**To design, from sales, after the customer visit**

The customer runs 600 V sandwich busway through its factories. It wants a fusible plug-in unit: a three-pole switch and three fuses in a steel box. One fitter on a ladder hangs it on a busway outlet and wires it to one machine. Volume is 2,000 a year, at a factory cost of $300 and tooling under $250,000.

**Needs**
- 600 V AC, 60 A continuous, 200 kA fault current. Class R fuses (27 x 139.7 mm, grooved at one end); no other class may fit.
- Live metal 12.7 mm from earthed metal. Open contacts 12 mm apart in each pole, at a speed that the hand can't slow.
- Worked by hook stick from the floor with 160 N at most. ON and OFF shown at least 30° apart.
- Can't be hung or removed while ON. Door barred while ON, with a tool override; no switching ON with the door open. Welded contacts must not allow locking OFF. Padlocks (6 mm shackle) for OFF and for the door.
- Load wires of 14 to 2 AWG with 64 mm bending room; conduit of 1 to 2 inch, NEMA 250 knockouts.
- At most 480 mm along the run, 320 across and 320 out from the busway housing, whatever the handle's position. At most 13 kg with fuses.
- Indoor, IP40.

**Busway, fixed**
- Housing 128 mm wide, with edges that can be gripped from behind. A coding slot and a locking edge are on the interface sheet.
- Phase bars 3.2 mm thick. Contact points, along/across from the outlet's datum: -73/-8, 45/9, 101/2. Earth: -79/16 and -31/16. Earth must connect first.

**Our shop**
We make sheet-metal switchgear and assemble by hand. The turret can't shear one ring inside another, and the brake's ram fouls deep box sides.

The designer's answer:

## What the brief turns into

Four cases size the unit.

- **Heat.** Three fuses lose 6 W each. With contacts and cables I allow 30 W. The walls away from the busway have about 0.37 m², so 30 / 0.37 / 8 W/m²K gives roughly 10 K of rise at the wall. That speaks against vents, but the terminals run hotter than the wall, and their rise is to be tested with the box shut.
- **Hanging.** The unit must be drawn tight on a housing that I can't drill.
- **The hand.** 160 N on a hook stick must charge whatever moves the contacts.
- **Misuse.** Somebody will pull the door, or the whole unit, while it is ON.

## One line from busway to load

Fuses and switch lie end to end. Inside length: 30 mm for interlocks, 99 for the switch, 140 for the fuse, 17 for the lug beyond it and 65 to bend the wire. That makes 351 mm, and the brief allows 480 with the handle.

| Choice | Taken | Other option | Why it loses |
|---|---|---|---|
| Fuses | Behind the switch | On top of it | Fuse tops come to 204 mm above the box's floor; the bail joining fork and pointer crosses at 212, so they can't be lifted out |
| Contact drive | Spring toggle | Handle linked to the blades | A slow hand would draw a slow arc |
| Box | U with screwed ends | Welded tub | The line terminals' screws are driven through the open end |
| Jaws and clips | Copper with steel backing springs | Beryllium copper throughout | Dear strip with half the conductivity; the cost aim keeps it for the fingers |

The handle sits on the line end, so the door opens without it. It has 25 mm eyes 97 and 130 mm from its pivot.

## Switching that ignores the hand

The handle turns 85°. A pin at 57 mm radius drives a fork at 113 mm, so the fork, bail and pointer swing 40°: sin 42.7° = 113/57 x sin 20°.

A window in the fork pushes a crank against a compression spring of 7.7 N/mm. The spring shortens by 14.4 mm, from about 109 N at the stops to 220 N at dead centre, and stores (109 + 220)/2 x 14.4 = 2.4 J. Dead centre comes at two thirds of the handle's travel. The fork's 14° of lost motion then lets the crank run ahead of the hand.

The crossbar turns the blades 50°. The nearest blade edge ends 33 sin 50° - 7.2 cos 50° - 6 = 14.6 mm from the line jaw. A rubber sleeve 30 mm across, on a steel pin, stops the crossbar both ways.

If a blade welds, the handle stops 18° short of OFF. Its padlock hole, 88 mm from the pivot, is then 27 mm out of line.

## Gripping a housing we can't drill

Two rails straddle the housing, and lanced stops 3.5 mm high land on it. Four hooks reach behind its edges, each drawn up to 10 mm by an M6 screw in a barrel nut.

At 2.8 N m a screw pulls about 2,200 N. The shank beside the toe sees 2,200 x 6.5 / 19.5 + 2,200 / 39 = 790 MPa. The arm beside the barrel nut, 6.65 mm off the screw's axis, sees at least 2,200 x 6.65 / 19.5 + 2,200 / 39 = 807 MPa. That calls for C45 hardened to 45 HRC, and it limits the torque: a full spanner's pull would bend the hook open. The end walls carry the hooks, so they are 2.5 mm S355 where the box is 1.5 mm DC01.

A bent tab enters the coding slot, so the unit fits one way only. The earth fingers stand out 3 mm further than the phase fingers.

## Three interlocks from one handle

- **Busway.** The bail tips a lever that moves an outside slide 13.4 mm. A notch 10 mm deep in its tab closes round the housing's locking edge. The lip behind that edge reaches 2 mm further: with welded contacts the slide can draw back 10.8 mm, and 10 mm of lip would let the live unit come off.
- **Door open.** A sprung plate rises 10 mm, and its narrow slot traps a flat on the handle's pivot. The shut door pushes it back.
- **Handle ON.** A beak on the handle's arm lies over a catch on the door. A screwdriver turns the catch aside.

## Copper, and its distance from steel

Each pole runs finger, cable, line jaw, blade, hinge jaw, clip, fuse, clip, lug. The 4 AWG cable carries 60 / 21.2 = 2.8 A/mm². The tightest strap section under the full current, beside the hinge jaw's fixing hole, carries 60 / (11.5 x 1.5) = 3.5 A/mm² over a few millimetres.

Terminal screws clamp metal only, under conical washers; separate screws hold the terminals to the mouldings. Those screws set the deck's height: their tips end 13.5 mm above the earthed pan.

Four notched steel plates in each pole split the arc, and the gas leaves toward the line end, away from the door. A steel fork at each fuse's grooved end keeps out other classes.

## What the shop makes, and how

The tooling limit decides the split. Blanking dies go only to pieces used three times or more in a unit; nearly all other sheet is laser cut or turret punched.

| Pieces | Material | Process | What it asks |
|---|---|---|---|
| Box | DC01, 1.5 | Turret, brake, corner welds, powder | A 12° bend beside each long corner keeps the sides off the ram; knockout rings scored to a 0.3 web |
| Saddle with rails | S355, 2.5 | Turret, brake, spot welds | Stops set off from the bend |
| End walls; door | S355, 2.5; DC01, 1.5 | Laser, powder; brake for door and load end | Masked earth points |
| Handle, fork, bail, levers, latches | S355 | Laser, zinc; brake where bent | Holes clear of bends |
| Pan, driver, toggle frame | DC01 | Laser, brake, zinc | Reliefs |
| Hooks | C45, 3 | Blank, curl, harden, zinc | Baking after zinc |
| Fingers | Beryllium copper, 1.5 | Die, multi-slide, silver | Bought hard |
| Blades, jaws, clips | Copper | Die, silver; multi-slide for jaws and clips | Steel springs give the pressure |
| Switch base, load base, crossbar, arc cases | BMC | Compression moulding | Draft |
| Finger base and cover; shield and guard | PBT-GF30; PP | Injection moulding | Draft |
| Hubs; handle pivot | PA6-GF30; zinc | Injection moulding; die casting | Hollowed sections |
| Pins and rivets | C10C | Headed or turned | Soft tails to upset |
| Lugs | Aluminium 6061-T6 | Sawn extrusion, drilled, tapped, tinned | Wall round the threads |

Fuses, screws, nuts, studs, barrel nuts and conical washers are bought. So is the wave spring, 80 N at 2 mm, that holds the handle's setting by friction at the hub.

## Closing the box last

1. Weld the saddle to the box and the corner bend reliefs shut; grind these flush and coat the box.
2. Rivet the slide and driver through the floor; fit the finger base with its cables.
3. Build switch, toggle and load base on the pan; lower and screw it in.
4. Connect the line cables through the open end; tie the two long ones and the earth wire to the pan; fit the guard.
5. Fit fork, bail, wave spring and hubs.
6. Build latch, interlock plate, arm and handle on the line end; screw on both ends.
7. Add the hooks, fuses and door.

## Against the brief

| Target | Verdict |
|---|---|
| 60 A continuous, 200 kA | To be tested |
| Class R fuses only | Met: fork 22.8 wide, groove 22.2, plain ferrule 27 |
| 12.7 mm to earthed metal | To be measured: 13.5 under the fixing screws, but no margin at the outer fingers' ears, which must be trimmed if they measure short |
| Contacts 12 mm apart | Met: 14.6 |
| Speed free of the hand | Missed dry, to be tested greased: I estimate 1.25 to 1.55 N m at the blades against 1.1 of drag greased, 1.7 dry. Dry jaws may need the hand to finish the stroke, so grease matters. Softer jaw springs must bring the dry drag down to 1.1 N m, an eighth under my lowest estimate; heating and the 200 kA fault then have to be tested with them |
| 160 N at the handle | To be tested; estimate 120 to 145 N at the short eye |
| ON and OFF 30° apart | Met by the pointer's swing, 40°; the marks it points at are still to be drawn |
| Busway and door interlocks, override, welded contacts | Met by geometry. With welded contacts the outside slide can draw back to the last 2.6 mm of its stroke. That is 10.8 mm back, and the lip of 12 mm still holds by 1.2. This hold, and the 1.4 mm left clear at OFF, are to be tested with all play taken up |
| 6 mm padlocks | Met: holes of 10 and 8 |
| Earth first | Met: 3 mm lead |
| Wires, 64 mm bending room | Met: 9 mm lug bore, 64.8 mm |
| Conduit 1 to 2 inch | Met: knockouts 34.9 to 63.5 |
| 480 x 320 x 320 | Met: 428 x 287 x 289, handle at its worst |
| 13 kg | Missed: about 14.6 kg with fuses, the price of steel walls and pan. Pan and door, 2.3 kg, must be 2 mm aluminium, which saves 1.2, and the end walls, 2.2 kg, 4 mm aluminium about as strong as now, which saves 1.0. That makes 12.4 before the hooks are thickened, to be weighed again with them, at a cost to be worked out. The brief asks for a steel box, so the customer must first agree to an aluminium door and end walls |
| IP40 | To be tested, with conduit in the open knockout: the corner bend reliefs, 3 mm wide, would admit a 1 mm wire, so they are welded shut before coating and leave no gap |
| $300, tooling $250,000 | Not costed: pieces, assembly and tools must be priced before release |

The hooks' torque limit is the other weak spot: 2.8 N m, to be printed on each hook bracket. No mark stops a spanner, and an opened hook can drop the unit: the hooks must be thickened to bear a full pull, to be worked out with brackets and housing edges.

The model below doesn't have the softer jaw springs, the aluminium sheet or the thicker hooks. All three hold up its release. It also lacks the printing: ON, OFF and the hooks' torque.

design.py (build123d, millimetres) builds the pieces and their assembly, and ends with product, the parts list, where each made piece names the folder of its shop programs. Its other words: bodies: what moves as one, the first standing still; joins: how the copies of a body hold; joints: a tree, each at 0 in the pose drawn; after: joints that move first; stops: copies that meet at the end of a range; loops: pins that close a linkage; couples: gears, screws, belts and cables; followers: pushed along until they touch; springs: their two ends; order: each copy with the way it comes from, and how far; show: about six seconds of the product at work; stands: false if it is held, hung or bolted down; mounted: what a wall, door or bench holds; along: threaded on before the wire is fixed; pushed: stays until it is moved on; part_of: the larger machine; yearly: how many are made in a year; spec: the ratings, loads, sizes and flows of such a product; tools: tool points with their payload; harnesses: wires and cables with their ends, holds and runs, cut to length. Part 1 of 2:

FILE: design.py
"""Fusible busway plug-in unit, 60 A, 600 V, three poles: switched OFF, door shut, hooks backed out.

x runs from the line end to the load end, y from the busway face to the door, z from the box's middle."""
from contextlib import contextmanager
from math import asin, atan2, cos, degrees, hypot, radians, sin, tan

from build123d import *


def polar(r, angle, centre=(0, 0)):
    return centre[0] + r * cos(radians(angle)), centre[1] + r * sin(radians(angle))


# Stock and holes
SHEET, LATCH_T, BRACKET_T, LEVER_T, CLAMP_T = 1.5, 2, 2.5, 3, 4
PILOT, BOSS_PILOT, CLEAR5, CLEAR6, CLINCH5 = 3.8, 4.3, 5.5, 6.6, 6.4
NUT_H, CONICAL_T = 4.7, 1.2
PLAY, DRAFT = 0.3, 0.6
SIDES = (-1, 1)

# Enclosure
END_X, SIDE_Z, DEPTH, FLANGE = 175.5, 127, 230, 20
WALL_X, WALL_Z = END_X + BRACKET_T, 124.5  # the end walls are thicker, since they carry the hooks
KNOCKOUT, KNOCKOUT_D, CONDUIT_DS = (122, 145), 34.9, (44.5, 50.8, 63.5)  # NEMA 250, for 1 to 2 inch conduit
KNOCKOUT_STEP, SCORE_H, SCORE_ANGLE, COLLAR_H = 0.3, 1.2, 60, 1.2
CORNER_H, CORNER_ANGLE = 6.5, 12  # a slight first bend, outside the corner's die, keeps the deep sides off the ram
END_SCREWS = [(y, s * z) for y, z in ((12.5, 76), (51, 114), (203, 114)) for s in SIDES]
DOOR_Y, DOOR_Z, DOOR_LIP, DOOR_PIVOT, DOOR_OPEN, EAR_Z = 230.5, 128, 213, (190.5, 221), 201, 125
DOOR_EARTH, END_EARTH = (155, 60), (205, -60)  # studs of the door's earth lead
PAN_Y, PAN_X, PAN_PLAY, PAN_SCREW_X, PAN_SCREW_Y = 61, 164, 0.4, 128, {-1: 70, 1: 50}

SADDLE_X, RAIL_Z, RAIL_TIP, RAIL_R = (-140, 149), 67.5, -54, 5
RAIL_STOPS = [(x, s) for x in (117, -102) for s in SIDES]  # one for each hook
STOP_Y, STOP_SIZE = -11.5, (20, 5, 3.5)  # set off from the bend, to pass the brake's punch
SHROUD_X, SHROUD_Z, SHROUD_Y, DIVIDERS = (-100, 128), 33, -22, (-50, 13, 76)
PHASES, EARTHS, NEUTRAL = [(-73, -8), (101, 2), (45, 9)], [(-79, 16), (-31, 16)], (-20, -8)
FLOOR_Y, COVER_Y, COVER_T, SLEEVE_Y, FINGER_BOLT_Y = 4.5, 8.5, 2, 16.5, 24
EARTH_LEAD = 3  # the earth fingers stand out further, to make first and break last
BASE_FLANGE, BASE_STUDS = (-101, 134, -46, 46), [(x, s * 40) for x in (-55, 80) for s in SIDES]
POCKET_SCREW = (98, -14)
TAB_X, LOCATOR_SCREWS = (-120, -96), [(-109, 11), (-109, -14)]
SLIDE_Z, SLIDE_RIVETS, PAD_T = 96, (-94, -27), 2.5
BRACKET_Y, BRACKET_Z, BRACKET_SCREWS = (22, 92), 82, [(y, s * 48) for y in (41, 73) for s in SIDES]  # screws and upper flange
HOOK_X, HOOK_Z, HOOK_W, HOOK_SPLAY, HOOK_DRAW = 191, 65.5, 13, 7, 10  # the hooks pull square on a housing 128 wide
HOOK_SLOT = (-6.5, 10.35)
BARREL_D, BARREL_Y, CURL_D, CLAMP_HOLE = 10, 65, 10.3, 7.2  # each hook curls round a barrel nut
HOOKS = [(e, s) for e in SIDES for s in SIDES]

# Handle and bail
AXIS_Y, HUB_X, HUB_D, HUB_JOURNAL, HUB_T, HUB_SCREW_R = 120, -50, 64, 44, 3, 16.5
HUB_SCREW_ANGLE, POINTER_ANGLE = {-1: 23, 1: 70}, 160
HUB_Z = {-1: SIDE_Z + 0.8, 1: SIDE_Z}  # a wave spring draws the round hub against its wall, and so holds the handle
MID = HUB_Z[-1] + HUB_T + 5  # it lies on the pointer's screw heads
HANDLE_X, HANDLE_RISE, HANDLE_ANGLE, HANDLE_EYES, PADLOCK = -181, 39.5, -10, (-97, 130), (87, 12)
PIVOT_D, PIVOT_FLAT, PIVOT_SCREWS = 36, 13, [polar(s * 10, HANDLE_ANGLE) for s in SIDES]
PIVOT_FACE, PIVOT_FLANGE = -WALL_X - 0.1, 50
BAIL_Z, BAIL_R, FORK_R, FORK_Z, ARM_R, ARM_X = 120.5, 94, 113, 102.5, 57, -171
SWING = 20  # half the bail's travel
TURN = degrees(asin(FORK_R / ARM_R * sin(radians(SWING))))  # half the handle's travel

# Toggle. The fork pushes the crank to dead centre at two thirds of the handle's travel. From there the spring throws it to
# its stop within the fork's window, whatever the hand does. A welded blade stops the handle 18 degrees short of OFF.
ROTOR_X, CRANK, CRANK_Z, FRAME_Z, SEAT = -82, (-96, 126), 86, 95, 105
CRANK_R, DRIVEN_R, THROW = 40, 20, 45  # the crank throws this far to each side of dead centre
LOST_MOTION, BLADE_OPEN, OVERRUN = 14, 50, 6  # degrees of the fork, of the crossbar, and that crank and crossbar may run into the buffer
PIN_D, PIN_TAIL, BUSH_D, BUSH_SEAT, BUSH_PRESS, BUSH_BORE = 8, 6, 16, 12, 0.05, 8
ROTOR_STOP_R, ROTOR_STOP_ANGLE, OPENING_FLANK, CLOSING_FLANK = 42, 225, -1, 52
BUFFER_D, BUFFER_BORE, BUFFER_L = 30, 9.5, 24
PIN_COLLAR = (11, LEVER_T + 2 * PLAY, 4.8)  # across, from and to: it keeps the spring guide on the crank pin
END_PLATE_Z = CRANK_Z - PIN_COLLAR[2] - 1.2
DRIVEN_ANGLE = degrees(atan2(CRANK[1] - AXIS_Y, CRANK[0] - HUB_X))
CRANK_PIN = polar(CRANK_R, THROW)
GUIDE_ANGLE, GUIDE_NECK, TOGGLE_D, TOGGLE_WIRE = degrees(atan2(CRANK_PIN[1], SEAT - CRANK_PIN[0])), 18, 13, 2
TOGGLE_LENGTH = hypot(CRANK_PIN[1], SEAT - CRANK_PIN[0]) - GUIDE_NECK - TOGGLE_D / 2 * tan(radians(GUIDE_ANGLE))
ROTOR_STOP = polar(ROTOR_STOP_R, ROTOR_STOP_ANGLE, (ROTOR_X, AXIS_Y))

# Interlocks
LEVER_Y, LEVER_Z, DRIVER_Y, DRIVER_Z = 72, 106, 25, 115
BAIL_PIN = polar(33, 90 - SWING)
LEVER_ANGLE = degrees(atan2(BAIL_PIN[0], AXIS_Y + BAIL_PIN[1] - LEVER_Y))
STROKE = 2 * (LEVER_Y - DRIVER_Y) * tan(radians(LEVER_ANGLE))
PLATE_X, LATCH_X, PLATE_SINK, PLATE_LIFT, LATCH_SWING, JOGGLE, GUIDE_RIVET_R = -175.4, -173.2, 1, 10, 4, 7.5, 60
PLATE_STUD, LATCH_STUD, LATCH_SLOT = (44, 26), (74, 0), (-21, 10.5)
CATCH, CATCH_TURN, CATCH_STUD, CATCH_STOP_R, CATCH_ARM, BEAK_R = (-163, -62), 25, (4, -16), 14, 26, (94, 106.5)
RETURN_D, RETURN_WIRE, RETURN_LOOP, STUD_D = 6, 0.8, 2.2, 4
RETURN_LENGTH = hypot(LATCH_STUD[0] - PLATE_STUD[0], PLATE_STUD[1]) - 2 * RETURN_LOOP  # of the coils, between the two loops
ARM_W, ARM_L, SPOKE_W, SPOKE_ON, POST_D = 22, 72, 18, -40, 10
LOCKOUT_RIVETS = [polar((ARM_W + POST_D) / 2, -TURN, polar(ARM_L, 90 - TURN)),  # their shoulders are the handle's OFF and ON stops
                  polar((SPOKE_W + POST_D) / 2, SPOKE_ON + 90, polar(56, SPOKE_ON))]
RIVETS = {  # shoulder diameter and length, tail diameter, grip, head diameter
    "Drive pin": (PIN_D, 16, PIN_TAIL, LEVER_T, 0), "Lockout rivet": (POST_D, 8.5, PIN_TAIL, 2 * BRACKET_T, 0),
    "Slide rivet": (8, 7.5, 5, LEVER_T, 13), "Crank rivet": (BUSH_BORE - 0.08, 9.3, 6, LEVER_T, 15), "Pivot rivet": (6, 5, 4, SHEET, 11),
    "Guide rivet": (6, 4.6, 4, BRACKET_T, 11), "Stop pin": (POST_D, BUFFER_L, 8, LEVER_T, 0), "Crank pin": (PIN_D, 16, PIN_TAIL, LEVER_T, 0)}

# Current path
POLE_PITCH, CONTACT_T, CONTACT_R, STRAP_W, BLADE_T, BLADE_W = 42, 1.5, 3, 17, 3, 12
BACKING_T, BACKING_W, BACKING_R = 0.8, 10, 3.2  # the steel springs behind jaws and clips
POLES = [k * POLE_PITCH for k in (-1, 0, 1)]
BARRIERS = [k * POLE_PITCH for k in (-1.5, -0.5, 0.5, 1.5)]
BARRIER_T, DECK_T, DECK_Y, TOP_Y, SHIELD_T, SHIELD_EAVE, CROSSBAR_D = 4.4, 4, 86, 166, 2.5, 5, 16
BASE_Z = BARRIERS[-1] + BARRIER_T / 2
LINE_JAW_X, HINGE_JAW_X, JAW_SCREW, LINE_TAIL_X, LINE_BOLT_Y = ROTOR_X - 39, ROTOR_X + 19, 14, -134, 71
JAWS, JAW_H, JAW_LEAN = [(x, z) for x in (LINE_JAW_X, HINGE_JAW_X) for z in POLES], AXIS_Y - DECK_Y, 16
JAW_WAIST = (BLADE_T + CONTACT_T) / 2 - (CONTACT_R + CONTACT_T / 2) * (1 / cos(radians(JAW_LEAN)) - 1)
FUSE_L, FUSE_D, FERRULE, GROOVE, GROOVE_D = 139.7, 27, 16, (4, 6.4), 22.2  # UL 248-12 class R, 60 A, 600 V
FUSE_X = -46  # its grooved end
CLIP_X, CLIP_T, CLIP_H = (FUSE_X + GROOVE[1] + PLAY + FERRULE / 2, FUSE_X + FUSE_L - FERRULE / 2), 1, 22
CLIP_Y, TANG, LUG_W, LUG_H, LUG_FIXING, LUG_SCREW, LUG_BORE, LUG_BORE_Y = DECK_Y + CONTACT_T, 3, 22, 22, -13.5, 17, 9, 8
EARTH_LUG = (85, 82)
CABLE_TIES = {"L2": [(10, 0), (-52, 6)], "L3": [(-5, 32), (-52, 38)], "PE": [(25, 50)]}  # they hold each wire off the bare fingers
CHUTE_X, ARC_PLATES = (-141, -113), [132 + 6 * k for k in range(4)]
BASE_X = CHUTE_X[0] - 4.2
SWITCH_SCREWS = [(x, z) for x in (-98, -40) for z in BARRIERS[1:3]]
LOAD_SCREWS, SHIELD_SCREWS = [(95, z) for z in BARRIERS[1:3]], [(ROTOR_X + s * 18, z) for s in SIDES for z in BARRIERS[::3]]
FRAME_SCREWS, GUARD_SCREWS = [(x, FRAME_Z + 17) for x in (-118, -10)], [(BASE_X, s * (BASE_Z + 13)) for s in SIDES]

X, Y, Z = Vector(1, 0, 0), Vector(0, 1, 0), Vector(0, 0, 1)
CUT, KEEP = Mode.SUBTRACT, Mode.INTERSECT


@contextmanager
def layer(axis, start=-300, end=300, mode=Mode.ADD, draft=0):
    """A sketch square to the axis, in (y, z), (x, z) or (x, y), extruded from start to end."""
    with BuildSketch() as sketch:
        yield
    plane = Plane.YZ if axis == X else Plane.XZ if axis == Y else Plane.XY
    extrude(Pos(axis * start) * (plane * sketch.sketch), abs(end - start), axis * (1 if end > start else -1), taper=draft, mode=mode)


def outline(*corners, mode=Mode.ADD):
    """A polygon of corners (u, v) or (u, v, radius)."""
    face = Face(Wire.make_polygon([c[:2] for c in corners]))
    for u, v, r in (c for c in corners if len(c) > 2 and c[2]):
        face = face.fillet_2d(r, [face.vertices().sort_by_distance((u, v, 0))[0]])
    add(face, mode=mode)


def rect(u0, u1, v0, v1, r=0, mode=Mode.ADD):
    outline((u0, v0, r), (u1, v0, r), (u1, v1, r), (u0, v1, r), mode=mode)


def discs(d, *centres, mode=Mode.ADD):
    with Locations(*centres):
        Circle(d / 2, mode=mode)


def slot(w, a, b, mode=Mode.ADD):
    SlotCenterPoint((Vector(a) + Vector(b)) / 2, b, w, mode=mode)


def arc_slot(w, r, a0, a1):
    SlotArc(Edge.make_three_point_arc(*(polar(r, a) for a in (a0, (a0 + a1) / 2, a1))), w, mode=CUT)


def sector(r0, r1, a0, a1):
    arcs = [Edge.make_three_point_arc(*(polar(r, a) for a in (a0, (a0 + a1) / 2, a1))) for r in (r0, r1)]
    add(Face(Wire(arcs + [Edge.make_line(polar(r0, a), polar(r1, a)) for a in (a0, a1)])))


def strip(t, r, *path):
    """The section of sheet t thick along a middle line, bent to r inside, or to a corner's own third number."""
    ways = [(Vector(b[:2]) - Vector(a[:2])).normalized() for a, b in zip(path, path[1:])]
    faces = {1: [], -1: []}
    for corner, a, b in zip(path, ways[:1] + ways, ways + ways[-1:]):
        for side, row in faces.items():
            p = Vector(corner[:2]) + Z.cross(a + b) * (side * t / 2 / (1 + a.dot(b)))
            row.append((p.X, p.Y, 0 if a == b else (*corner, r)[2] + t * (a.cross(b).Z * side < 0)))
    outline(*faces[1], *faces[-1][::-1])


def mirrored(*half):
    """A path and its mirror image about u = 0."""
    return [(-u, *rest) for u, *rest in half[::-1]] + list(half)


def channel(t, r, *half):
    """The section of a U that opens toward +y, from one half in (z, y)."""
    strip(t, r, *((v, u, *bend) for u, v, *bend in mirrored(*half)))


def hub_screws(side, turn=0):
    return [polar(s * HUB_SCREW_R, HUB_SCREW_ANGLE[side] + turn) for s in SIDES]


def earth_bolts():
    return [(x, FINGER_BOLT_Y - EARTH_LEAD) for x, _ in EARTHS]


def shroud_window():
    rect(SHROUD_X[0] - PLAY, SHROUD_X[1] + PLAY, -SHROUD_Z - PLAY, SHROUD_Z + PLAY)
    discs(CLEAR5, *LOCATOR_SCREWS)


# ---- Enclosure ----

def make_box(forms=True):
    flat, x, y, z = END_X - 2 * SHEET, END_X - SHEET / 2, SHEET / 2, SIDE_Z - SHEET / 2
    with BuildPart() as box:
        with layer(X, 0, flat):
            channel(SHEET, SHEET, (z - (CORNER_H - y) * tan(radians(CORNER_ANGLE)), y), (z, CORNER_H), (z, DEPTH))
        with layer(Z, 5 - SIDE_Z, SIDE_Z - 5):
            strip(SHEET, SHEET, (flat - 5, y), (x, y), (x, FLANGE))
        for s in SIDES:
            with layer(Y, CORNER_H + 0.5, DEPTH):
                strip(SHEET, SHEET, (flat - 5, s * z), (x, s * z), (x, s * (SIDE_Z - FLANGE)))
            with layer(X, flat, END_X, CUT):  # mitre between the end flanges; weld shuts the corner's bend relief before coating
                outline(*((u, s * (SIDE_Z - v)) for u, v in ((3.5, 4.5), (4.5, 3.5), (25, 24), (24, 25))))
        if forms:  # tapped collars, which also earth the end walls
            with layer(X, END_X - SHEET - COLLAR_H, END_X):
                discs(5 + SHEET, *END_SCREWS)
            with layer(X, mode=CUT):
                discs(5, *END_SCREWS)
        mirror(about=Plane.YZ)
        with layer(Y, 0, SHEET, CUT):
            shroud_window()
            discs(STUD_D, *BASE_STUDS)
            for u in SLIDE_RIVETS:
                slot(8 + PLAY, (u + PLAY / 2, SLIDE_Z), (u + STROKE - PLAY / 2, SLIDE_Z))
        for s in SIDES:
            with layer(Z, s * (SIDE_Z - SHEET), s * SIDE_Z, CUT):
                if s < 0:  # the pointer side's knockout is open
                    discs(KNOCKOUT_D, KNOCKOUT)
                discs(HUB_JOURNAL + 0.5, (HUB_X, AXIS_Y))
                discs(CLEAR5, *((e * PAN_SCREW_X, PAN_SCREW_Y[s]) for e in SIDES))
        if forms:
            for face, mode in ((SIDE_Z, CUT), (SIDE_Z - SHEET, Mode.ADD)):  # the other is sheared and pressed nearly back
                with layer(Z, face, face - KNOCKOUT_STEP, mode):
                    discs(KNOCKOUT_D, KNOCKOUT)
            # The rings hold a conduit all round, and tear out with pliers; scored, as the turret shears no ring within a ring
            with BuildSketch(Plane.XZ.offset(-KNOCKOUT[1])), Locations(*((KNOCKOUT[0] + d / 2, 0) for d in CONDUIT_DS)):
                for s in SIDES:
                    outline(*mirrored((SCORE_H * tan(radians(SCORE_ANGLE / 2)), s * SIDE_Z)), (0, s * (SIDE_Z - SCORE_H)))
            revolve(axis=Axis((*KNOCKOUT, 0), Z), mode=CUT)
    return box.part


def end_holes():
    discs(CLEAR5, *END_SCREWS)
    discs(5, *BRACKET_SCREWS)


def make_line_end():
    with BuildPart() as wall:
        with layer(X, -WALL_X, -END_X):
            rect(0, DOOR_Y, -WALL_Z, WALL_Z, 2)
        with layer(X, mode=CUT):
            end_holes()
            with Locations((AXIS_Y, 0)):
                Circle((PIVOT_D + PLAY) / 2)
                discs(4.1, (GUIDE_RIVET_R, 0))
                discs(PIN_TAIL + 0.1, *LOCKOUT_RIVETS)
    return wall.part


def make_load_end():
    x, z, tip = END_X + BRACKET_T / 2, EAR_Z + BRACKET_T / 2, DOOR_PIVOT[0] + 9.5
    with BuildPart() as wall:
        with layer(Y, 181, DEPTH):  # ears for the door
            strip(BRACKET_T, 2, (tip, -z), (x, -z), (x, z), (tip, z))
        with layer(Z, mode=KEEP):
            outline((END_X, 181), (187, 181), (tip, DOOR_LIP), (tip, DEPTH, 6), (END_X, DEPTH))
            discs(6.4, DOOR_PIVOT, mode=CUT)
        with layer(X, END_X, WALL_X):
            rect(0, DEPTH, BRACKET_T - EAR_Z, EAR_Z - BRACKET_T)
        with layer(X, mode=CUT):
            end_holes()
            discs(STUD_D, END_EARTH)
    return wall.part


def make_door():
    y, z, front, tip = DOOR_Y + SHEET / 2, DOOR_Z + SHEET / 2, -WALL_X - 1.5 * SHEET, DOOR_PIVOT[0] + 10
    with BuildPart() as door:
        with layer(X, -WALL_X, tip):
            strip(SHEET, SHEET, (DOOR_LIP, -z), (y, -z), (y, z), (DOOR_LIP, z))
        with layer(Z, mode=KEEP):  # the side lips run on as hinge ears
            outline((front, DOOR_LIP), (tip, DOOR_LIP, 4), (tip, DOOR_Y - 2, 7), (179, DOOR_Y - 2), (179, y + 5), (front, y + 5))
            discs(6.4, DOOR_PIVOT, mode=CUT)
        with layer(Z, 2 - DOOR_Z, DOOR_Z - 2):
            strip(SHEET, SHEET, (front + 8, y), (front, y), (front, DOOR_LIP))
        with layer(Y, mode=CUT):  # latch slot, defeat screw and studs
            rect(LATCH_X + JOGGLE - 2.2, LATCH_X + JOGGLE + LATCH_T + 0.7, *LATCH_SLOT, 0.8)
            discs(STUD_D, DOOR_EARTH)
            with Locations(CATCH):
                Circle(2.7)
                discs(STUD_D, *door_studs())
    return door.part


def door_studs():
    return polar(CATCH_STOP_R, -CATCH_TURN / 2), (CATCH_STUD[0] + RETURN_LENGTH + 2 * RETURN_LOOP, CATCH_STUD[1])


def make_saddle(stops=True):
    y, z, r, (x0, x1) = -BRACKET_T / 2, RAIL_Z - BRACKET_T / 2, RAIL_R, SADDLE_X
    flare = polar(13, 170, (RAIL_TIP + 13, z))
    with BuildPart() as saddle:
        with layer(X, x0, x1):
            strip(BRACKET_T, 2, (y, 0), (y, z), (RAIL_TIP + 13, z), flare)
        with layer(Z, mode=KEEP):
            outline((x0, 0), (x0, -7), (-122, -7, r), (-122, -60), (-79.5, -60), (-79.5, -17, r), (-29, -17, r), (-29, -34, r),
                    (93, -34, r), (93, -60), (135, -60), (135, -7, r), (x1, -7), (x1, 0))
        fillet([e for e in saddle.edges() if e.center().Y < RAIL_TIP + 1 and e.length < 3], r)
        mirror(about=Plane.XY)
        with layer(Y, -BRACKET_T, 0, CUT):
            shroud_window()
        with layer(Y, -7, 0, CUT):  # the slide passes under the upper rail
            rect(TAB_X[0] - 0.5, TAB_X[1] + 15, 50.5, RAIL_Z)
        length, width, high = STOP_SIZE
        for u, s in RAIL_STOPS * stops:  # lanced bridges that land on the busway
            for shift, mode in ((0, Mode.ADD), (BRACKET_T, CUT)):
                with layer(Y, STOP_Y - width / 2, STOP_Y + width / 2, mode), Locations((u, s * (RAIL_Z - BRACKET_T + shift))):
                    outline(*mirrored((length / 2, 0), (length / 2 - high, -s * high)))
    return saddle.part


def make_pan():
    y, z, tab = PAN_Y - SHEET / 2, SIDE_Z - 1.5 * SHEET, LEVER_Z + 4.7 + SHEET / 2
    with BuildPart() as pan:
        with layer(X, -PAN_X, PAN_X):
            strip(SHEET, SHEET, (PAN_SCREW_Y[-1] + 8, PAN_PLAY - z), (y, PAN_PLAY - z), (y, z), (PAN_SCREW_Y[1] - 8, z))
        with layer(Y, mode=CUT):
            rect(-END_X, -110, -BASE_Z, BASE_Z, 1)  # the line cables are laid in from this end
            rect(HUB_X - 14, HUB_X + 14, tab - 26, tab + 4, 1)
            discs(CLEAR5, *SWITCH_SCREWS, *LOAD_SCREWS, EARTH_LUG)
            discs(PILOT, *FRAME_SCREWS, *GUARD_SCREWS, (EARTH_LUG[0] + LUG_FIXING, EARTH_LUG[1]))
            discs(5, *((x, v + s * 6) for ties in CABLE_TIES.values() for x, v in ties for s in SIDES))
        with layer(X, HUB_X - 11, HUB_X + 11):  # tab for the interlock lever
            strip(SHEET, SHEET, (y, tab + 5), (y, tab), (LEVER_Y + 9, tab))
        with layer(Z, tab - 2, tab + 2, CUT):
            discs(4.1, (HUB_X, LEVER_Y))
        for s in SIDES:
            with layer(Z, s * (z - 2), s * SIDE_Z, CUT):
                discs(PILOT, *((e * PAN_SCREW_X, PAN_SCREW_Y[s]) for e in SIDES))
    return pan.part


# ---- Busway face ----

def make_hook_bracket():
    x, (y0, y1), u = CLAMP_T / 2, BRACKET_Y, HOOK_X - WALL_X
    with BuildPart() as bracket:
        with layer(Z, -BRACKET_Z, BRACKET_Z):
            strip(CLAMP_T, CLAMP_T, (26, y0 + x), (x, y0 + x), (x, y1 - x), (26, y1 - x))
        with layer(X, mode=CUT):
            rect(y0 + 24, y1 + 10, -31, 31, 5)  # room for the handle
            discs(CLEAR5, *BRACKET_SCREWS)
        for s in SIDES:
            with layer(Y, y0, y0 + 2 * CLAMP_T + 1, CUT):  # the hook's slot runs on through the bend
                rect(0, u + HOOK_W / 2 + PLAY, *(s * (HOOK_Z + v) for v in HOOK_SLOT))
            with layer(Y, y1 - CLAMP_T, y1, CUT):
                discs(CLAMP_HOLE, (u, s * (HOOK_Z + 0.4)))
    return bracket.part


def make_hook(drilled=True):
    r, y = (CURL_D + LEVER_T) / 2, BARREL_Y - (CURL_D - BARREL_D) / 2
    with BuildPart() as hook:  # cranked, so that the shank lies on the screw's axis
        with layer(X, -HOOK_W / 2, HOOK_W / 2):
            strip(LEVER_T, 4.5, (y, r), (48, r), (32, 0), (-46, 0), (-44, -11.5))
            with Locations((y, 0)):
                sector(CURL_D / 2, CURL_D / 2 + LEVER_T, -115, 90)
        if drilled:
            with layer(Y, BARREL_Y, BRACKET_Y[1], CUT):
                Circle(CLAMP_HOLE / 2)
    return hook.part


def make_locator():
    x0, x1 = TAB_X
    y = -BRACKET_T - LEVER_T / 2
    with BuildPart() as locator:
        with layer(X, x0, x1):
            strip(LEVER_T, 3, (y, 28), (y, -52), (-57, -52))
        chamfer(locator.edges().filter_by(Axis.Z).group_by(Axis.Y)[0], 4)
        with layer(Y, mode=CUT):
            rect(SHROUD_X[0] - 0.5, x1 + 5, -SHROUD_Z - 3, 40, 2)
            discs(CLEAR5, *LOCATOR_SCREWS)
            discs(4, (-109, 22), (-109, -28))
    return locator.part


def make_slide():
    x0, x1 = TAB_X
    y = -PAD_T - LEVER_T / 2
    with BuildPart() as slide:
        with layer(X, x0, 1):
            strip(LEVER_T, 3, (y, SLIDE_Z + 12), (y, 55.5), (-42, 55.5))
        with layer(Y, mode=KEEP):
            outline((x0, 50), (x1, 50), (x1, SLIDE_Z - 12, 2), (1, SLIDE_Z - 12, 3), (1, SLIDE_Z + 11.5, 3), (x0, SLIDE_Z + 11.5, 3))
            discs(5.1, *((u, SLIDE_Z) for u in SLIDE_RIVETS), mode=CUT)
        with layer(Z, mode=CUT):  # this notch takes the busway's housing when ON
            outline((x1, -18), (x1 - 10, -27, 2), (x1 - 10, -33, 2), (x1, -33))
        with layer(Z, 55.5 - LEVER_T / 2, 55.5 + LEVER_T / 2):  # the longer lip still holds when welded blades stop the handle short of OFF
            rect(x1 - 5, x1 + 2, -42, -33)
    return slide.part


def make_glide_pad():
    with BuildPart() as pad:
        with layer(Y, -PAD_T, 0):
            rect(TAB_X[0] - 1.5, 1.5, SLIDE_Z - 12.5, SLIDE_Z + 12.5, 4)
            discs(8.2, *((u, SLIDE_Z) for u in SLIDE_RIVETS), mode=CUT)
    return pad.part


def make_driver():
    y, z, u = SHEET + PLAY, DRIVER_Z + LEVER_T / 2, HUB_X - STROKE / 2
    with BuildPart() as driver:
        with layer(Y, y, y + LEVER_T):
            rect(SLIDE_RIVETS[0] - 12, SLIDE_RIVETS[1] + 12, SLIDE_Z - 11, SLIDE_Z + 11, 4)
            discs(8.2, *((v, SLIDE_Z) for v in SLIDE_RIVETS), mode=CUT)
        with layer(X, u - 12, u + 12):
            strip(LEVER_T, 2, (y + LEVER_T / 2, SLIDE_Z), (y + LEVER_T / 2, z), (DRIVER_Y + 10, z))
        with layer(Z, mode=CUT):
            discs(PIN_TAIL + 0.1, (u, DRIVER_Y))
    return driver.part


def shroud_plan(inset):
    rect(SHROUD_X[0] + inset, SHROUD_X[1] - inset, inset - SHROUD_Z, SHROUD_Z - inset, 3 - inset)
    discs(28 + 2 * inset, *((DIVIDERS[1], s * SHROUD_Z) for s in SIDES), mode=CUT)
    fillet([v for v in vertices() if abs(v.X - DIVIDERS[1]) < 20 and abs(v.Y) > 28], 5 - inset)


def make_finger_base():
    x0, x1, z0, z1 = BASE_FLANGE
    with BuildPart() as base:
        with layer(Y, SHEET, SHROUD_Y, draft=1):
            shroud_plan(0)
        with layer(Y, SHROUD_Y, SHEET, CUT, 1):  # six pockets
            shroud_plan(2.2)
            for u in DIVIDERS:
                rect(u - 0.9, u + 0.9, z0, z1, mode=CUT)
            rect(x0, DIVIDERS[1], 8.4, 10.2, mode=CUT)
        with layer(Y, SHEET, COVER_Y, draft=1):
            rect(*BASE_FLANGE, 4)
        with layer(Y, COVER_Y, FLOOR_Y, CUT, 1):  # room for the fingers' ears
            rect(x0 + 2.5, x1 - 2.5, z0 + 2.5, z1 - 2.5, 1.5)
        with layer(Y, FLOOR_Y, COVER_Y, draft=1):
            discs(9, *BASE_STUDS, POCKET_SCREW)
            with Locations(*PHASES), GridLocations(28, 2 * CONTACT_T + 2.6, 2, 2):  # posts steady the ears
                Rectangle(3, 2.5)
        with layer(Y, SHEET, COVER_Y, CUT):
            discs(4.5, *BASE_STUDS, POCKET_SCREW)
            with Locations(*PHASES, NEUTRAL):
                Rectangle(24, 13)
            with Locations(*EARTHS):
                outline(*mirrored((15.2, -0.2), (15.2, CONTACT_T + 0.2), (12, CONTACT_T + 0.2), (12, 4.7)))
    return base.part


def make_finger_cover():
    with BuildPart() as cover:
        with layer(Y, COVER_Y, COVER_Y + COVER_T):
            rect(*BASE_FLANGE, 4)
            discs(4.5, *BASE_STUDS, POCKET_SCREW, mode=CUT)
            with Locations(*EARTHS):
                rect(-8.15, 8.15, -0.15, CONTACT_T + 0.15, mode=CUT)
        with layer(Y, COVER_Y, SLEEVE_Y, draft=DRAFT), Locations(*PHASES):  # sleeves hold the fingers upright
            RectangleRounded(20.5, 2 * CONTACT_T + 4.4, 1.5)
        with layer(Y, COVER_Y, SLEEVE_Y, CUT, DRAFT), Locations(*PHASES):
            Rectangle(16.4, 2 * CONTACT_T + PLAY)
    return cover.part


def make_finger_leaf():
    """Two leaves back to back grip a bar of 3.2; one alone wipes an earth bar."""
    top, z = FINGER_BOLT_Y + 8, CONTACT_T / 2
    with BuildPart() as leaf:
        with layer(X, -15, 15):
            strip(CONTACT_T, CONTACT_R, (top, z), (3, z), (-6, 3.5), (-19, 3.5), (-26, 1.3), (-31, 3.7))
        with layer(Z, mode=KEEP):
            outline(*mirrored((8, top, 2), (8, COVER_Y - 0.1), (15, COVER_Y - 0.1, 1), (15, FLOOR_Y + 0.1, 1), (11, FLOOR_Y + 0.1),
                              (11, -17, 1), (6, -17, 1), (6, -35)))
            discs(CLEAR5, (0, FINGER_BOLT_Y), mode=CUT)
    return leaf.part


def make_earth_strap():
    y, z, u, end = SHEET + LEVER_T / 2, EARTHS[0][1] + CONTACT_T + LEVER_T / 2, LOCATOR_SCREWS[0][0], EARTHS[1][0] + 9
    y0, y1 = (FINGER_BOLT_Y - EARTH_LEAD + s * 8 for s in SIDES)
    with BuildPart() as strap:
        with layer(X, u - 7, end):
            strip(LEVER_T, 3, (y, -22), (y, z), (y1, z))
        with layer(Z, mode=KEEP):
            outline((u - 7, 0), (u + 7, 0), (u + 7, y0, 2), (end, y0, 2), (end, y1, 2), (u - 7, y1, 8))
            discs(CLEAR5, *earth_bolts(), mode=CUT)
        with layer(Y, mode=CUT):
            discs(CLEAR5, *LOCATOR_SCREWS)
    return strap.part


# ---- Handle, bail and toggle, each about its own axis ----

def make_handle():
    x, (short, long) = -LEVER_T / 2, HANDLE_EYES
    with BuildPart() as handle:
        with layer(Z, -25, 25):
            strip(LEVER_T, 3, (x - HANDLE_RISE, short - 30), (x - HANDLE_RISE, -27.5), (x, -27.5), (x, 27.5),
                  (x - HANDLE_RISE, 27.5), (x - HANDLE_RISE, long + 30))
        with layer(X, mode=KEEP):
            slot(70, (short + 10, 0), (long - 10, 0))
            discs(25, (short, 0), (long, 0), mode=CUT)  # eyes for a hook stick
            discs(10, PADLOCK, mode=CUT)
            discs(CLEAR6, (-10, 0), (10, 0), mode=CUT)
    return handle.part


def make_lockout_bracket():
    x0, x1 = -WALL_X - BRACKET_T / 2, HANDLE_X - HANDLE_RISE + 2.5 + BRACKET_T / 2
    eye = Vector(PADLOCK).rotate(Axis.Z, HANDLE_ANGLE)
    with BuildPart() as bracket:  # the padlock loads its web edgewise
        with layer(Z, -36, 52):
            strip(BRACKET_T, 2, (x0, 40), (x0, 73), (x1, 73), (x1, 100))
        with layer(Y, mode=CUT):
            outline((x0 - 12, 52), (x1 + 12, 13), (x1 - 5, 13), (x1 - 5, 52))
        with layer(X, mode=CUT):
            discs(10, eye)
            discs(8, (GUIDE_RIVET_R, 0))
            discs(PIN_TAIL + 0.1, *LOCKOUT_RIVETS)
    return bracket.part


def make_pivot():
    with BuildPart() as pivot:
        with layer(X, PIVOT_FACE, HANDLE_X, draft=1):
            Circle(PIVOT_FLANGE / 2)
        with layer(X, PIVOT_FACE, ARM_X, draft=DRAFT):
            Circle(PIVOT_D / 2)
        with layer(X, ARM_X, -END_X, CUT, DRAFT):  # the flat that the interlock plate traps
            rect(-20, 20, -20, -PIVOT_FLAT)
        with layer(X, ARM_X, PIVOT_FACE, CUT, 2.5):
            outline(*((u, v, 1) for u, v in ((11, -9.5), (3, -5), (4, 3), (14.5, 4), (8, 13), (-4, 14.5), (-13, 8.5),
                                             (-3, 5), (-4, -3), (-14.5, -4), (-11, -9.5))))
        for face in (ARM_X, HANDLE_X):
            with layer(X, PIVOT_FACE, face, CUT, -1.5):
                discs(6.1, *PIVOT_SCREWS)
    return pivot.part


def make_translator_arm():
    spoke = SPOKE_ON - 2 * TURN
    with BuildPart() as arm:
        with layer(X, ARM_X, ARM_X + LEVER_T):
            sector(*BEAK_R, spoke - 8, 0)  # the beak lies over the door catch wherever the handle is not at OFF
            rect(0, BEAK_R[1], CATCH[1] + CATCH_ARM - LATCH_T / 2 - 2, 0, mode=CUT)
            Circle(24)
            slot(ARM_W, (0, 0), polar(ARM_L, 90 - TURN))
            slot(SPOKE_W, (0, 0), polar(BEAK_R[0], spoke))
            discs(6.1, *PIVOT_SCREWS, mode=CUT)
            discs(PIN_TAIL + 0.1, polar(ARM_R, 90 - TURN), mode=CUT)
    return arm.part


def make_bail():
    z = BAIL_Z + LEVER_T / 2
    with BuildPart() as bail:
        with layer(X, -32, 28):
            strip(LEVER_T, 3, (-28, -z), (BAIL_R, -z), (BAIL_R, z), (-28, z))
        with layer(Z, mode=KEEP):  # clear of the fuses' way out
            outline((-28, -28, 20), (28, -28, 20), (28, 35, 10), (2, 70, 10), (2, BAIL_R + 5), (-32, BAIL_R + 5), (-32, 70, 10), (-28, 35, 10))
        with layer(Z, 0, SIDE_Z, CUT):
            discs(5.2, *hub_screws(1))
            discs(PIN_TAIL + 0.1, BAIL_PIN)
        with layer(Z, 0, -SIDE_Z, CUT):
            discs(5.2, *hub_screws(-1))
            Circle(CLEAR6 / 2)
    return bail.part


def make_fork():
    z = BAIL_Z - LEVER_T / 2
    flanks = [(DRIVEN_ANGLE + s * LOST_MOTION / 2, s) for s in SIDES]
    with BuildPart() as fork:  # it joins handle and crank directly, so that no switching force crosses the bail
        with layer(Y, -24, 32):
            strip(LEVER_T, 3, (20, z), (-27, z), (-43, FORK_Z), (-FORK_R, FORK_Z), (-FORK_R, ARM_R - 21))
        with layer(Z, mode=KEEP):
            outline((-FORK_R - 5, -13), (-100, -13), (-55, -24), (20, -24, 10), (20, 24, 10), (-47, 24), (-55, 31, 5), (-75, 31, 5),
                    (-100, 21), (-FORK_R - 5, 21))
            discs(5.2, *hub_screws(1, SWING), mode=CUT)
            outline(*((*polar(r, a, polar(s * PIN_D / 2, a + 90)), 2) for a, s in flanks for r in (57, 72)[::-s]), mode=CUT)
        with layer(X, mode=CUT):
            slot(11.2, (0, ARM_R + 1), (0, ARM_R - 26))
    return fork.part


def make_hub(pointer=False):
    inner = BAIL_Z + LEVER_T - HUB_Z[-1 if pointer else 1]
    turn = POINTER_ANGLE - HUB_SCREW_ANGLE[-1] if pointer else 0
    screws, spare = ([polar(s * HUB_SCREW_R, turn + a) for s in SIDES] for a in (0, 90))
    with BuildPart() as hub:
        with layer(Z, 0, HUB_T):
            Circle(HUB_D / 2)
            if pointer:
                outline(polar(HUB_D / 2, -67.5), (HUB_D / 2 / cos(radians(67.5)), 0, 3.5), polar(HUB_D / 2, 67.5))
        fillet(hub.edges().group_by(Axis.Z)[-1], 1)
        with layer(Z, 0, inner, draft=DRAFT):
            Circle(HUB_JOURNAL / 2)
        with layer(Z, inner, 0, CUT, 1):
            Circle(HUB_JOURNAL / 2 - 2.2)
        with layer(Z, 0, inner, draft=1):
            discs(9.5, *screws)
            Circle(5.5)
        with layer(Z, mode=CUT):
            discs(5.2, *screws, *spare)
        with layer(Z, inner, HUB_T * pointer, CUT):
            Circle(3.1)
    return hub.part


def make_pointer():
    return make_hub(pointer=True)


def make_toggle_frame():
    foot, z, lever = PAN_Y - CRANK[1] + LEVER_T / 2, FRAME_Z + LEVER_T / 2, HUB_X - CRANK[0]
    reach = THROW + OVERRUN - degrees(PLAY / DRIVEN_R)
    with BuildPart() as frame:
        with layer(X, -34, SEAT - 5):
            strip(LEVER_T, 2, (foot, FRAME_Z + 25), (foot, z), (37, z))
        with layer(Y, -12, 12):  # spring seat
            strip(LEVER_T, 2, (SEAT - 10, z), (SEAT + LEVER_T / 2, z), (SEAT + LEVER_T / 2, FRAME_Z - 20))
        with layer(Z, mode=KEEP):
            outline((-34, foot - 5), (SEAT + 5, foot - 5), (SEAT + 5, 12), (45, 12), (8, 37, 8), (-34, 37, 8))
            rect(lever - 22, lever + 22, foot - 10, foot + 8, 3, CUT)  # way for the interlock lever
            discs(6.1, (0, 0), mode=CUT)
            discs(8.1, Vector(ROTOR_STOP) - Vector(CRANK), mode=CUT)
            arc_slot(PIN_D + 2 * PLAY, DRIVEN_R, DRIVEN_ANGLE - reach, DRIVEN_ANGLE + reach)  # its ends back up the buffer
        with layer(Y, mode=CUT):
            discs(CLEAR5, *((x - CRANK[0], v) for x, v in FRAME_SCREWS))
        with layer(X, SEAT, SEAT + LEVER_T, CUT):
            rect(-5.3, 5.3, CRANK_Z - LEVER_T - 0.5, CRANK_Z - 0.1)
    return frame.part


def make_crank():
    pins = polar(DRIVEN_R, DRIVEN_ANGLE), (CRANK_R, 0)
    with BuildPart() as crank:
        with layer(Z, 0, LEVER_T):
            Circle(11)
            for pin in pins:
                slot(16, (0, 0), pin)
            Circle(BUSH_SEAT / 2, mode=CUT)
            discs(PIN_TAIL + 0.1, *pins, mode=CUT)
    return crank.part


def make_crank_bush():
    with BuildPart() as bush:
        with layer(Z, 0, LEVER_T):
            Circle((BUSH_SEAT + BUSH_PRESS) / 2)
        with layer(Z, LEVER_T, FRAME_Z - CRANK_Z):
            Circle(BUSH_D / 2)
        with layer(Z, mode=CUT):
            Circle(BUSH_BORE / 2)
    return bush.part


def make_spring_guide():
    with BuildPart() as guide:
        with layer(Z, 0, LEVER_T):
            outline((-8.5, -8.5, 6), (GUIDE_NECK, -8.5, 1), (GUIDE_NECK, 8.5, 1), (-8.5, 8.5, 6))
            rect(0, SEAT - 11, -3.75, 3.75, 2)
            discs(PIN_D + 0.2, (0, 0), mode=CUT)
    return guide.part


def make_toggle_spring():
    return ring(TOGGLE_D - 2 * TOGGLE_WIRE, TOGGLE_D, TOGGLE_LENGTH)


def make_buffer():
    """Stretched over the stop pin, it takes the toggle's blow at ON and at OFF."""
    return ring(BUFFER_BORE, BUFFER_D, BUFFER_L)


# ---- Interlocks ----

def make_interlock_lever():
    up, down, w = AXIS_Y + hypot(*BAIL_PIN) - LEVER_Y, DRIVER_Y - LEVER_Y, PIN_D + 0.2
    with BuildPart() as lever:
        with layer(Z, 0, LEVER_T):
            rect(-9, 9, down - 7, up + 7, 1)
            discs(6.2, (0, 0), mode=CUT)
            for s, pin in zip(SIDES, (down, up)):  # forks with flared mouths
                slot(w, (0, pin - s * 2), (0, pin + s * 12), CUT)
                outline(*mirrored((w / 2, pin + s * 3), (7, pin + s * 7)), mode=CUT)
    return lever.part


def make_interlock_plate():
    bore, top, x = PIVOT_D + PLAY, DOOR_Y - AXIS_Y - LATCH_T / 2, PLATE_X + LATCH_T / 2
    z0, z1 = LATCH_SLOT[0] - 2, LATCH_SLOT[1] + 2
    with BuildPart() as plate:
        with layer(Z, -40, 40):  # its flange bears on the door and shuts the slot beside the latch
            strip(LATCH_T, 2, (x, -40), (x, top), (LATCH_X + JOGGLE - 0.7, top))
        with layer(X, mode=KEEP):
            outline((-39, -29, 6), (22, -29, 6), (38, -10, 6), (80, -10, 6), (95, z0, 6), (top + 5, z0), (top + 5, z1), (51, z1, 3),
                    (51, 33, 4), (20, 33, 4), (10, 29, 4), (-39, 29, 6))
            slot(bore, (PLATE_SINK + PLAY, 0), (-2, 0), CUT)  # the pivot turns wherever the shut door lies in its play
            discs(STUD_D, PLATE_STUD, mode=CUT)
            slot(6 + PLAY, (GUIDE_RIVET_R + PLATE_SINK - PLAY / 2, 0), (GUIDE_RIVET_R - PLATE_LIFT + PLAY / 2, 0), CUT)
        with layer(X, mode=CUT):  # the keyhole's narrow part
            slot(bore, (0, 0), (-PLATE_LIFT - PLAY, 0))
            rect(-40, 40, -40, -PIVOT_FLAT - PLAY, mode=CUT)
    return plate.part


def make_door_latch():
    x, barb, ease = LATCH_X + LATCH_T / 2, DOOR_Y + SHEET + 0.8 - AXIS_Y, degrees(PLAY / 2 / GUIDE_RIVET_R)
    with BuildPart() as latch:
        with layer(Z, -30, 30):
            strip(LATCH_T, 2, (x, -30), (x, 82), (x + JOGGLE, 92), (x + JOGGLE, barb + 25))
        with layer(X, mode=KEEP):
            Circle(25)
            outline((0, -10), (barb + 22, -10, 3), (barb + 22, 2, 3), (barb + 2, 16), (barb, 16), (barb, 10), (0, 10))
            rect(100, DOOR_Y - AXIS_Y - 0.6, LATCH_SLOT[0] - 1, 0, 1)  # this wing shuts the rest of the door's slot
            discs(PIVOT_D + PLAY, (0, 0), mode=CUT)
            discs(8, (barb + 8, 0), mode=CUT)  # for a padlock
            discs(STUD_D, LATCH_STUD, mode=CUT)
            arc_slot(6 + PLAY, GUIDE_RIVET_R, ease, LATCH_SWING - ease)
    return latch.part


def make_door_catch():
    y, ease = -PLAY - LATCH_T / 2, degrees(PLAY / CATCH_STOP_R)
    tip, front, back = -11, -2.5, 14
    with BuildPart() as catch:
        with layer(X, front, back):
            strip(LATCH_T, 2, (y, 5), (y, CATCH_ARM), (-20, CATCH_ARM))
        with layer(Z, CATCH_ARM - LATCH_T / 2, CATCH_ARM + LATCH_T / 2):  # the barb's ramp turns it past the beak as the door shuts
            outline((front, -20), (front, -25, 1), (tip, -25), (tip, -27), (front + 1, -43, 2), (back, -43, 6), (back, -20))
        with layer(Y, y - LATCH_T / 2, y + LATCH_T / 2):
            outline((-8, 12, 3), (-8, -6, 3), (-2, -23, 3), (21, -23, 3), (21, 12, 3))
        with layer(Y, mode=KEEP):
            rect(-30, 30, -30, 30)
            discs(5, (0, 0), mode=CUT)
            discs(STUD_D, CATCH_STUD, mode=CUT)
            arc_slot(STUD_D + 2 * PLAY, CATCH_STOP_R, ease - CATCH_TURN / 2, CATCH_TURN / 2 - ease)
    return catch.part


def make_return_spring():
    return ring(RETURN_D - 2 * RETURN_WIRE, RETURN_D, RETURN_LENGTH)


def make_rivet(name, upset=True):
    """A shoulder rivet or pin, its shoulder on z = 0; the tail is upset to 1.5 diameters."""
    d, length, tail, grip, head = RIVETS[name]
    steps = [(d, 0, length), PIN_COLLAR if name == "Crank pin" else (head, length, length + 0.3 * d)]
    steps += [(tail, 0, -grip), (1.5 * tail, -grip, -grip - 1.2)] if upset else [(tail, 0, -grip - 2.7)]
    with BuildPart() as rivet:
        for across, start, end in steps:
            if across:
                with layer(Z, start, end):
                    Circle(across / 2)
    return rivet.part


# ---- Switch and fuse holders ----

def deck(x0, x1, floor, top, screws, clip_x, fixing_x):
    """A raised floor between four barriers. Each terminal has its own screw into a boss; the clip's nut lies free in a pocket."""
    seat, bosses = floor - BACKING_T, DECK_Y - 16
    with layer(Y, floor, floor - DECK_T, draft=DRAFT):
        rect(x0, x1, -BASE_Z, BASE_Z)
    for end in (top, PAN_Y):
        with layer(Y, floor, end, draft=DRAFT):
            for z in BARRIERS:
                rect(x0, x1, z - BARRIER_T / 2, z + BARRIER_T / 2)
    with layer(Y, floor - DECK_T, PAN_Y, draft=DRAFT):
        discs(12, *screws)
    with layer(Y, PAN_Y, PAN_Y + 13, CUT, DRAFT):
        discs(BOSS_PILOT, *screws)
    for z in POLES:
        with layer(Y, floor - DECK_T, bosses, draft=DRAFT):
            slot(13, (fixing_x[0], z), (clip_x, z))
            discs(12, *((x, z) for x in fixing_x))
        with layer(Y, floor, bosses + 3, CUT, DRAFT):
            discs(BOSS_PILOT, *((x, z) for x in fixing_x))
        with layer(Y, floor, seat, CUT), Locations((clip_x, z)):
            Rectangle(BACKING_W + PLAY, 31)
        with layer(Y, seat, seat - NUT_H - PLAY, CUT, DRAFT), Locations((clip_x, z)):
            RegularPolygon(4.2, 6, major_radius=False)
        with layer(Y, seat, bosses + 3, CUT, DRAFT):
            discs(CLEAR5, (clip_x, z))


def make_switch_base():
    with BuildPart() as base:
        deck(BASE_X, CLIP_X[0] + 16, DECK_Y, TOP_Y, SWITCH_SCREWS, CLIP_X[0], (HINGE_JAW_X + JAW_SCREW, LINE_JAW_X + JAW_SCREW))
        with layer(Y, DECK_Y, TOP_Y, draft=DRAFT):  # ribs hold the chutes and stop the fuses
            for x, reach in ((BASE_X, 8), (CHUTE_X[1] + 0.2, 7), (FUSE_X - 4.6, 12)):
                for z in BARRIERS:
                    rect(x, x + 4, max(z - reach, -BASE_Z), min(z + reach, BASE_Z))
        for x, top in ((BASE_X, AXIS_Y + 9), (ROTOR_X - 17.5, AXIS_Y - 10)):  # the chutes vent over one wall; the other parts line from load
            with layer(Y, DECK_Y, top, draft=DRAFT):
                rect(x, x + 4, -BASE_Z, BASE_Z)
        with layer(Y, DECK_Y, TOP_Y, draft=DRAFT):
            discs(12.5, *SHIELD_SCREWS)
        with layer(Y, TOP_Y, TOP_Y - 12, CUT, DRAFT):
            discs(BOSS_PILOT, *SHIELD_SCREWS)
        with layer(Z, mode=CUT), Locations((ROTOR_X, AXIS_Y)):  # the crossbar's bearings
            Circle(CROSSBAR_D / 2 + 0.15)
            outline(*mirrored((CROSSBAR_D / 2 + 0.15, 0), (CROSSBAR_D / 2 + 0.7, TOP_Y - AXIS_Y)))
        with layer(Y, DECK_Y, DECK_Y - BACKING_T, CUT), Locations(*JAWS):
            Rectangle(BACKING_W + PLAY, 25)
        with layer(Y, DECK_Y - DECK_T, DECK_Y, CUT, 1):
            for z in POLES:
                rect(LINE_TAIL_X - 0.5, LINE_TAIL_X + 4.5, z - STRAP_W / 2 - 1, z + STRAP_W / 2 + 1)
    return base.part


def make_load_base():
    with BuildPart() as base:
        deck(CLIP_X[1] - 26, CLIP_X[1] + 30, CLIP_Y - TANG, CLIP_Y + 40, LOAD_SCREWS, CLIP_X[1], [CLIP_X[1] + LUG_FIXING])
    return base.part


def make_line_shield():
    with BuildPart() as shield:
        with layer(Y, TOP_Y, TOP_Y + SHIELD_T):
            rect(CHUTE_X[0] - SHIELD_EAVE, FUSE_X - 3, -BASE_Z - SHIELD_EAVE, BASE_Z + SHIELD_EAVE, 3)
            discs(CLEAR5, *SHIELD_SCREWS, mode=CUT)
        with layer(Y, TOP_Y, AXIS_Y + CROSSBAR_D / 2 + 0.15, draft=DRAFT), Locations(*((ROTOR_X, z) for z in BARRIERS)):
            Rectangle(CROSSBAR_D + 0.8, 2.8)  # prongs close the bearings
    return shield.part


def make_terminal_guard():
    x = BASE_X - 0.2
    with BuildPart() as guard:  # shuts off the line terminals and their lugs, which are always live
        for end in (DECK_Y, PAN_Y - 20):
            with layer(Y, PAN_Y, end, draft=DRAFT):
                rect(x - SHIELD_T, x, BARRIERS[0] + 0.5, BARRIERS[-1] - 0.5)
        with layer(Y, PAN_Y, PAN_Y + SHIELD_T):
            rect(-PAN_X, BASE_X + 15, -BASE_Z - 20, BASE_Z + 20, 3)
            rect(x - 1, 0, -BASE_Z - 1, BASE_Z + 1, 1, CUT)
            discs(CLEAR5, *GUARD_SCREWS, mode=CUT)
    return guard.part


def make_crossbar():
    """As it stands when ON. The crank's pin crosses the end plate's wide notch before it strikes a flank; the buffer lies in the other."""
    def flank(centre, way, side, *lengths, corner=2):
        return [(*polar(length, way, polar(side, way + 90, centre)), corner) for length in lengths]

    def horn(way, side):
        return flank((0, 0), way, side, ROTOR_STOP_R + 10) + flank((0, 0), way, side, ROTOR_STOP_R - 12, corner=11)

    r, end = CROSSBAR_D / 2, END_PLATE_Z
    collars = sorted([(z, 6) for z in POLES] + [(s * (BASE_Z - 6), 1.5) for s in SIDES])
    pin_off, pin_on = (Vector(polar(CRANK_R, s * THROW, CRANK)) - (ROTOR_X, AXIS_Y) for s in SIDES)
    with BuildPart() as bar:
        with layer(Y):
            outline((0, end), (55, end - 0.6), (55, end - 7.4), (0, end - 8), (-55, end - 7.4), (-55, end - 0.6))
        with layer(Z, mode=KEEP):
            outline((33, -46, 3), (42, -24, 10), *flank(tuple(pin_off.rotate(Axis.Z, BLADE_OPEN)), OPENING_FLANK, -PIN_D / 2, 6, -7), (16, 12, 10),
                    *flank(tuple(pin_on), CLOSING_FLANK, PIN_D / 2 + 0.1, -16, 6), (0, 44, 10), (-14, 41, 3), (-54, -15, 3),
                    *horn(ROTOR_STOP_ANGLE, -BUFFER_D / 2), *horn(ROTOR_STOP_ANGLE + BLADE_OPEN, BUFFER_D / 2)[::-1])
        with BuildSketch(Plane.XZ):
            outline((0, -BASE_Z - 1.5), (r, -BASE_Z - 1),
                    *(p for z, h in collars for p in ((r, z - h), (11, z - h + 0.3), (11, z + h - 0.3), (r, z + h))),
                    (r, end - 11), (13, end - 6), (0, end - 6))
        revolve(axis=Axis.Z)
        for s in SIDES:
            with layer(X, s * 11, 0, CUT, DRAFT), Locations(*((0, z) for z in POLES)):
                Rectangle(BLADE_W + 0.35, BLADE_T + 0.35)
    return bar.part


def make_blade():
    with BuildPart() as blade:
        with layer(Z, -BLADE_T / 2, BLADE_T / 2):
            rect(-47, 20, -BLADE_W / 2, BLADE_W / 2, 3)
            sector(11.1, 26, -35, BLADE_OPEN + 20)  # the heel never leaves the hinge jaw
            discs(3, (-12.6, 0), mode=CUT)
    return blade.part


def leaf_at(high):
    """A point in the middle of a jaw's leaf, which leans in to the blade and flares above it."""
    return JAW_WAIST + abs(JAW_H - high) * tan(radians(JAW_LEAN)), high


def jaw_leaves():
    half = (*leaf_at(CONTACT_T / 2), CONTACT_T), leaf_at(JAW_H), leaf_at(JAW_H + 7)
    with layer(X, -6, 6):
        channel(CONTACT_T, CONTACT_R, *half)


def make_jaw_spring():
    tip = polar((CONTACT_T + BACKING_T) / 2, JAW_LEAN, leaf_at(JAW_H - 6))
    with BuildPart() as backing:
        with layer(X, -BACKING_W / 2, BACKING_W / 2):
            channel(BACKING_T, BACKING_R, (leaf_at(0)[0] + 2, -BACKING_T / 2), tip)
    return backing.part


def make_line_jaw():
    x, y, bolt = LINE_TAIL_X - LINE_JAW_X + CONTACT_T / 2, CONTACT_T / 2, LINE_BOLT_Y - DECK_Y
    with BuildPart() as jaw:
        jaw_leaves()
        with layer(Z, -STRAP_W / 2, STRAP_W / 2):
            strip(CONTACT_T, CONTACT_T, (JAW_SCREW + 7, y), (x, y), (x, bolt - 8))
        with layer(Y, mode=CUT):
            discs(CLEAR5, (JAW_SCREW, 0))
        with layer(X, mode=CUT):
            discs(CLINCH5, (bolt, 0))
    return jaw.part


def make_hinge_jaw():
    clip = CLIP_X[0] - HINGE_JAW_X
    with BuildPart() as jaw:
        jaw_leaves()
        with layer(Y, 0, CONTACT_T):
            rect(0, clip + FERRULE / 2, -STRAP_W / 2, STRAP_W / 2, 1)
            discs(CLEAR5, (JAW_SCREW, 0), (clip, 0), mode=CUT)
    return jaw.part

def make_chute_case():
    x0, x1 = CHUTE_X
    with BuildPart() as case:
        with layer(X, x0, x1, draft=DRAFT):
            rect(DECK_Y, TOP_Y - 0.1, -18.6, 18.6)
        with layer(X, x0, x1, CUT, DRAFT):
            rect(DECK_Y - 5, TOP_Y - 5, -13.5, 13.5)
        with layer(X, x0, x1 - 3, CUT, DRAFT):
            for y in ARC_PLATES:
                rect(y - PLAY, y + SHEET + PLAY, -16.3, 16.3)
    return case.part


def make_arc_plate():
    with BuildPart() as plate:
        with layer(Y, 0, SHEET):
            rect(0, 25.4, -15.9, 15.9, 1)
            outline((7, -2, 1.5), (26, -5), (26, 5), (7, 2, 1.5), mode=CUT)
    return plate.part
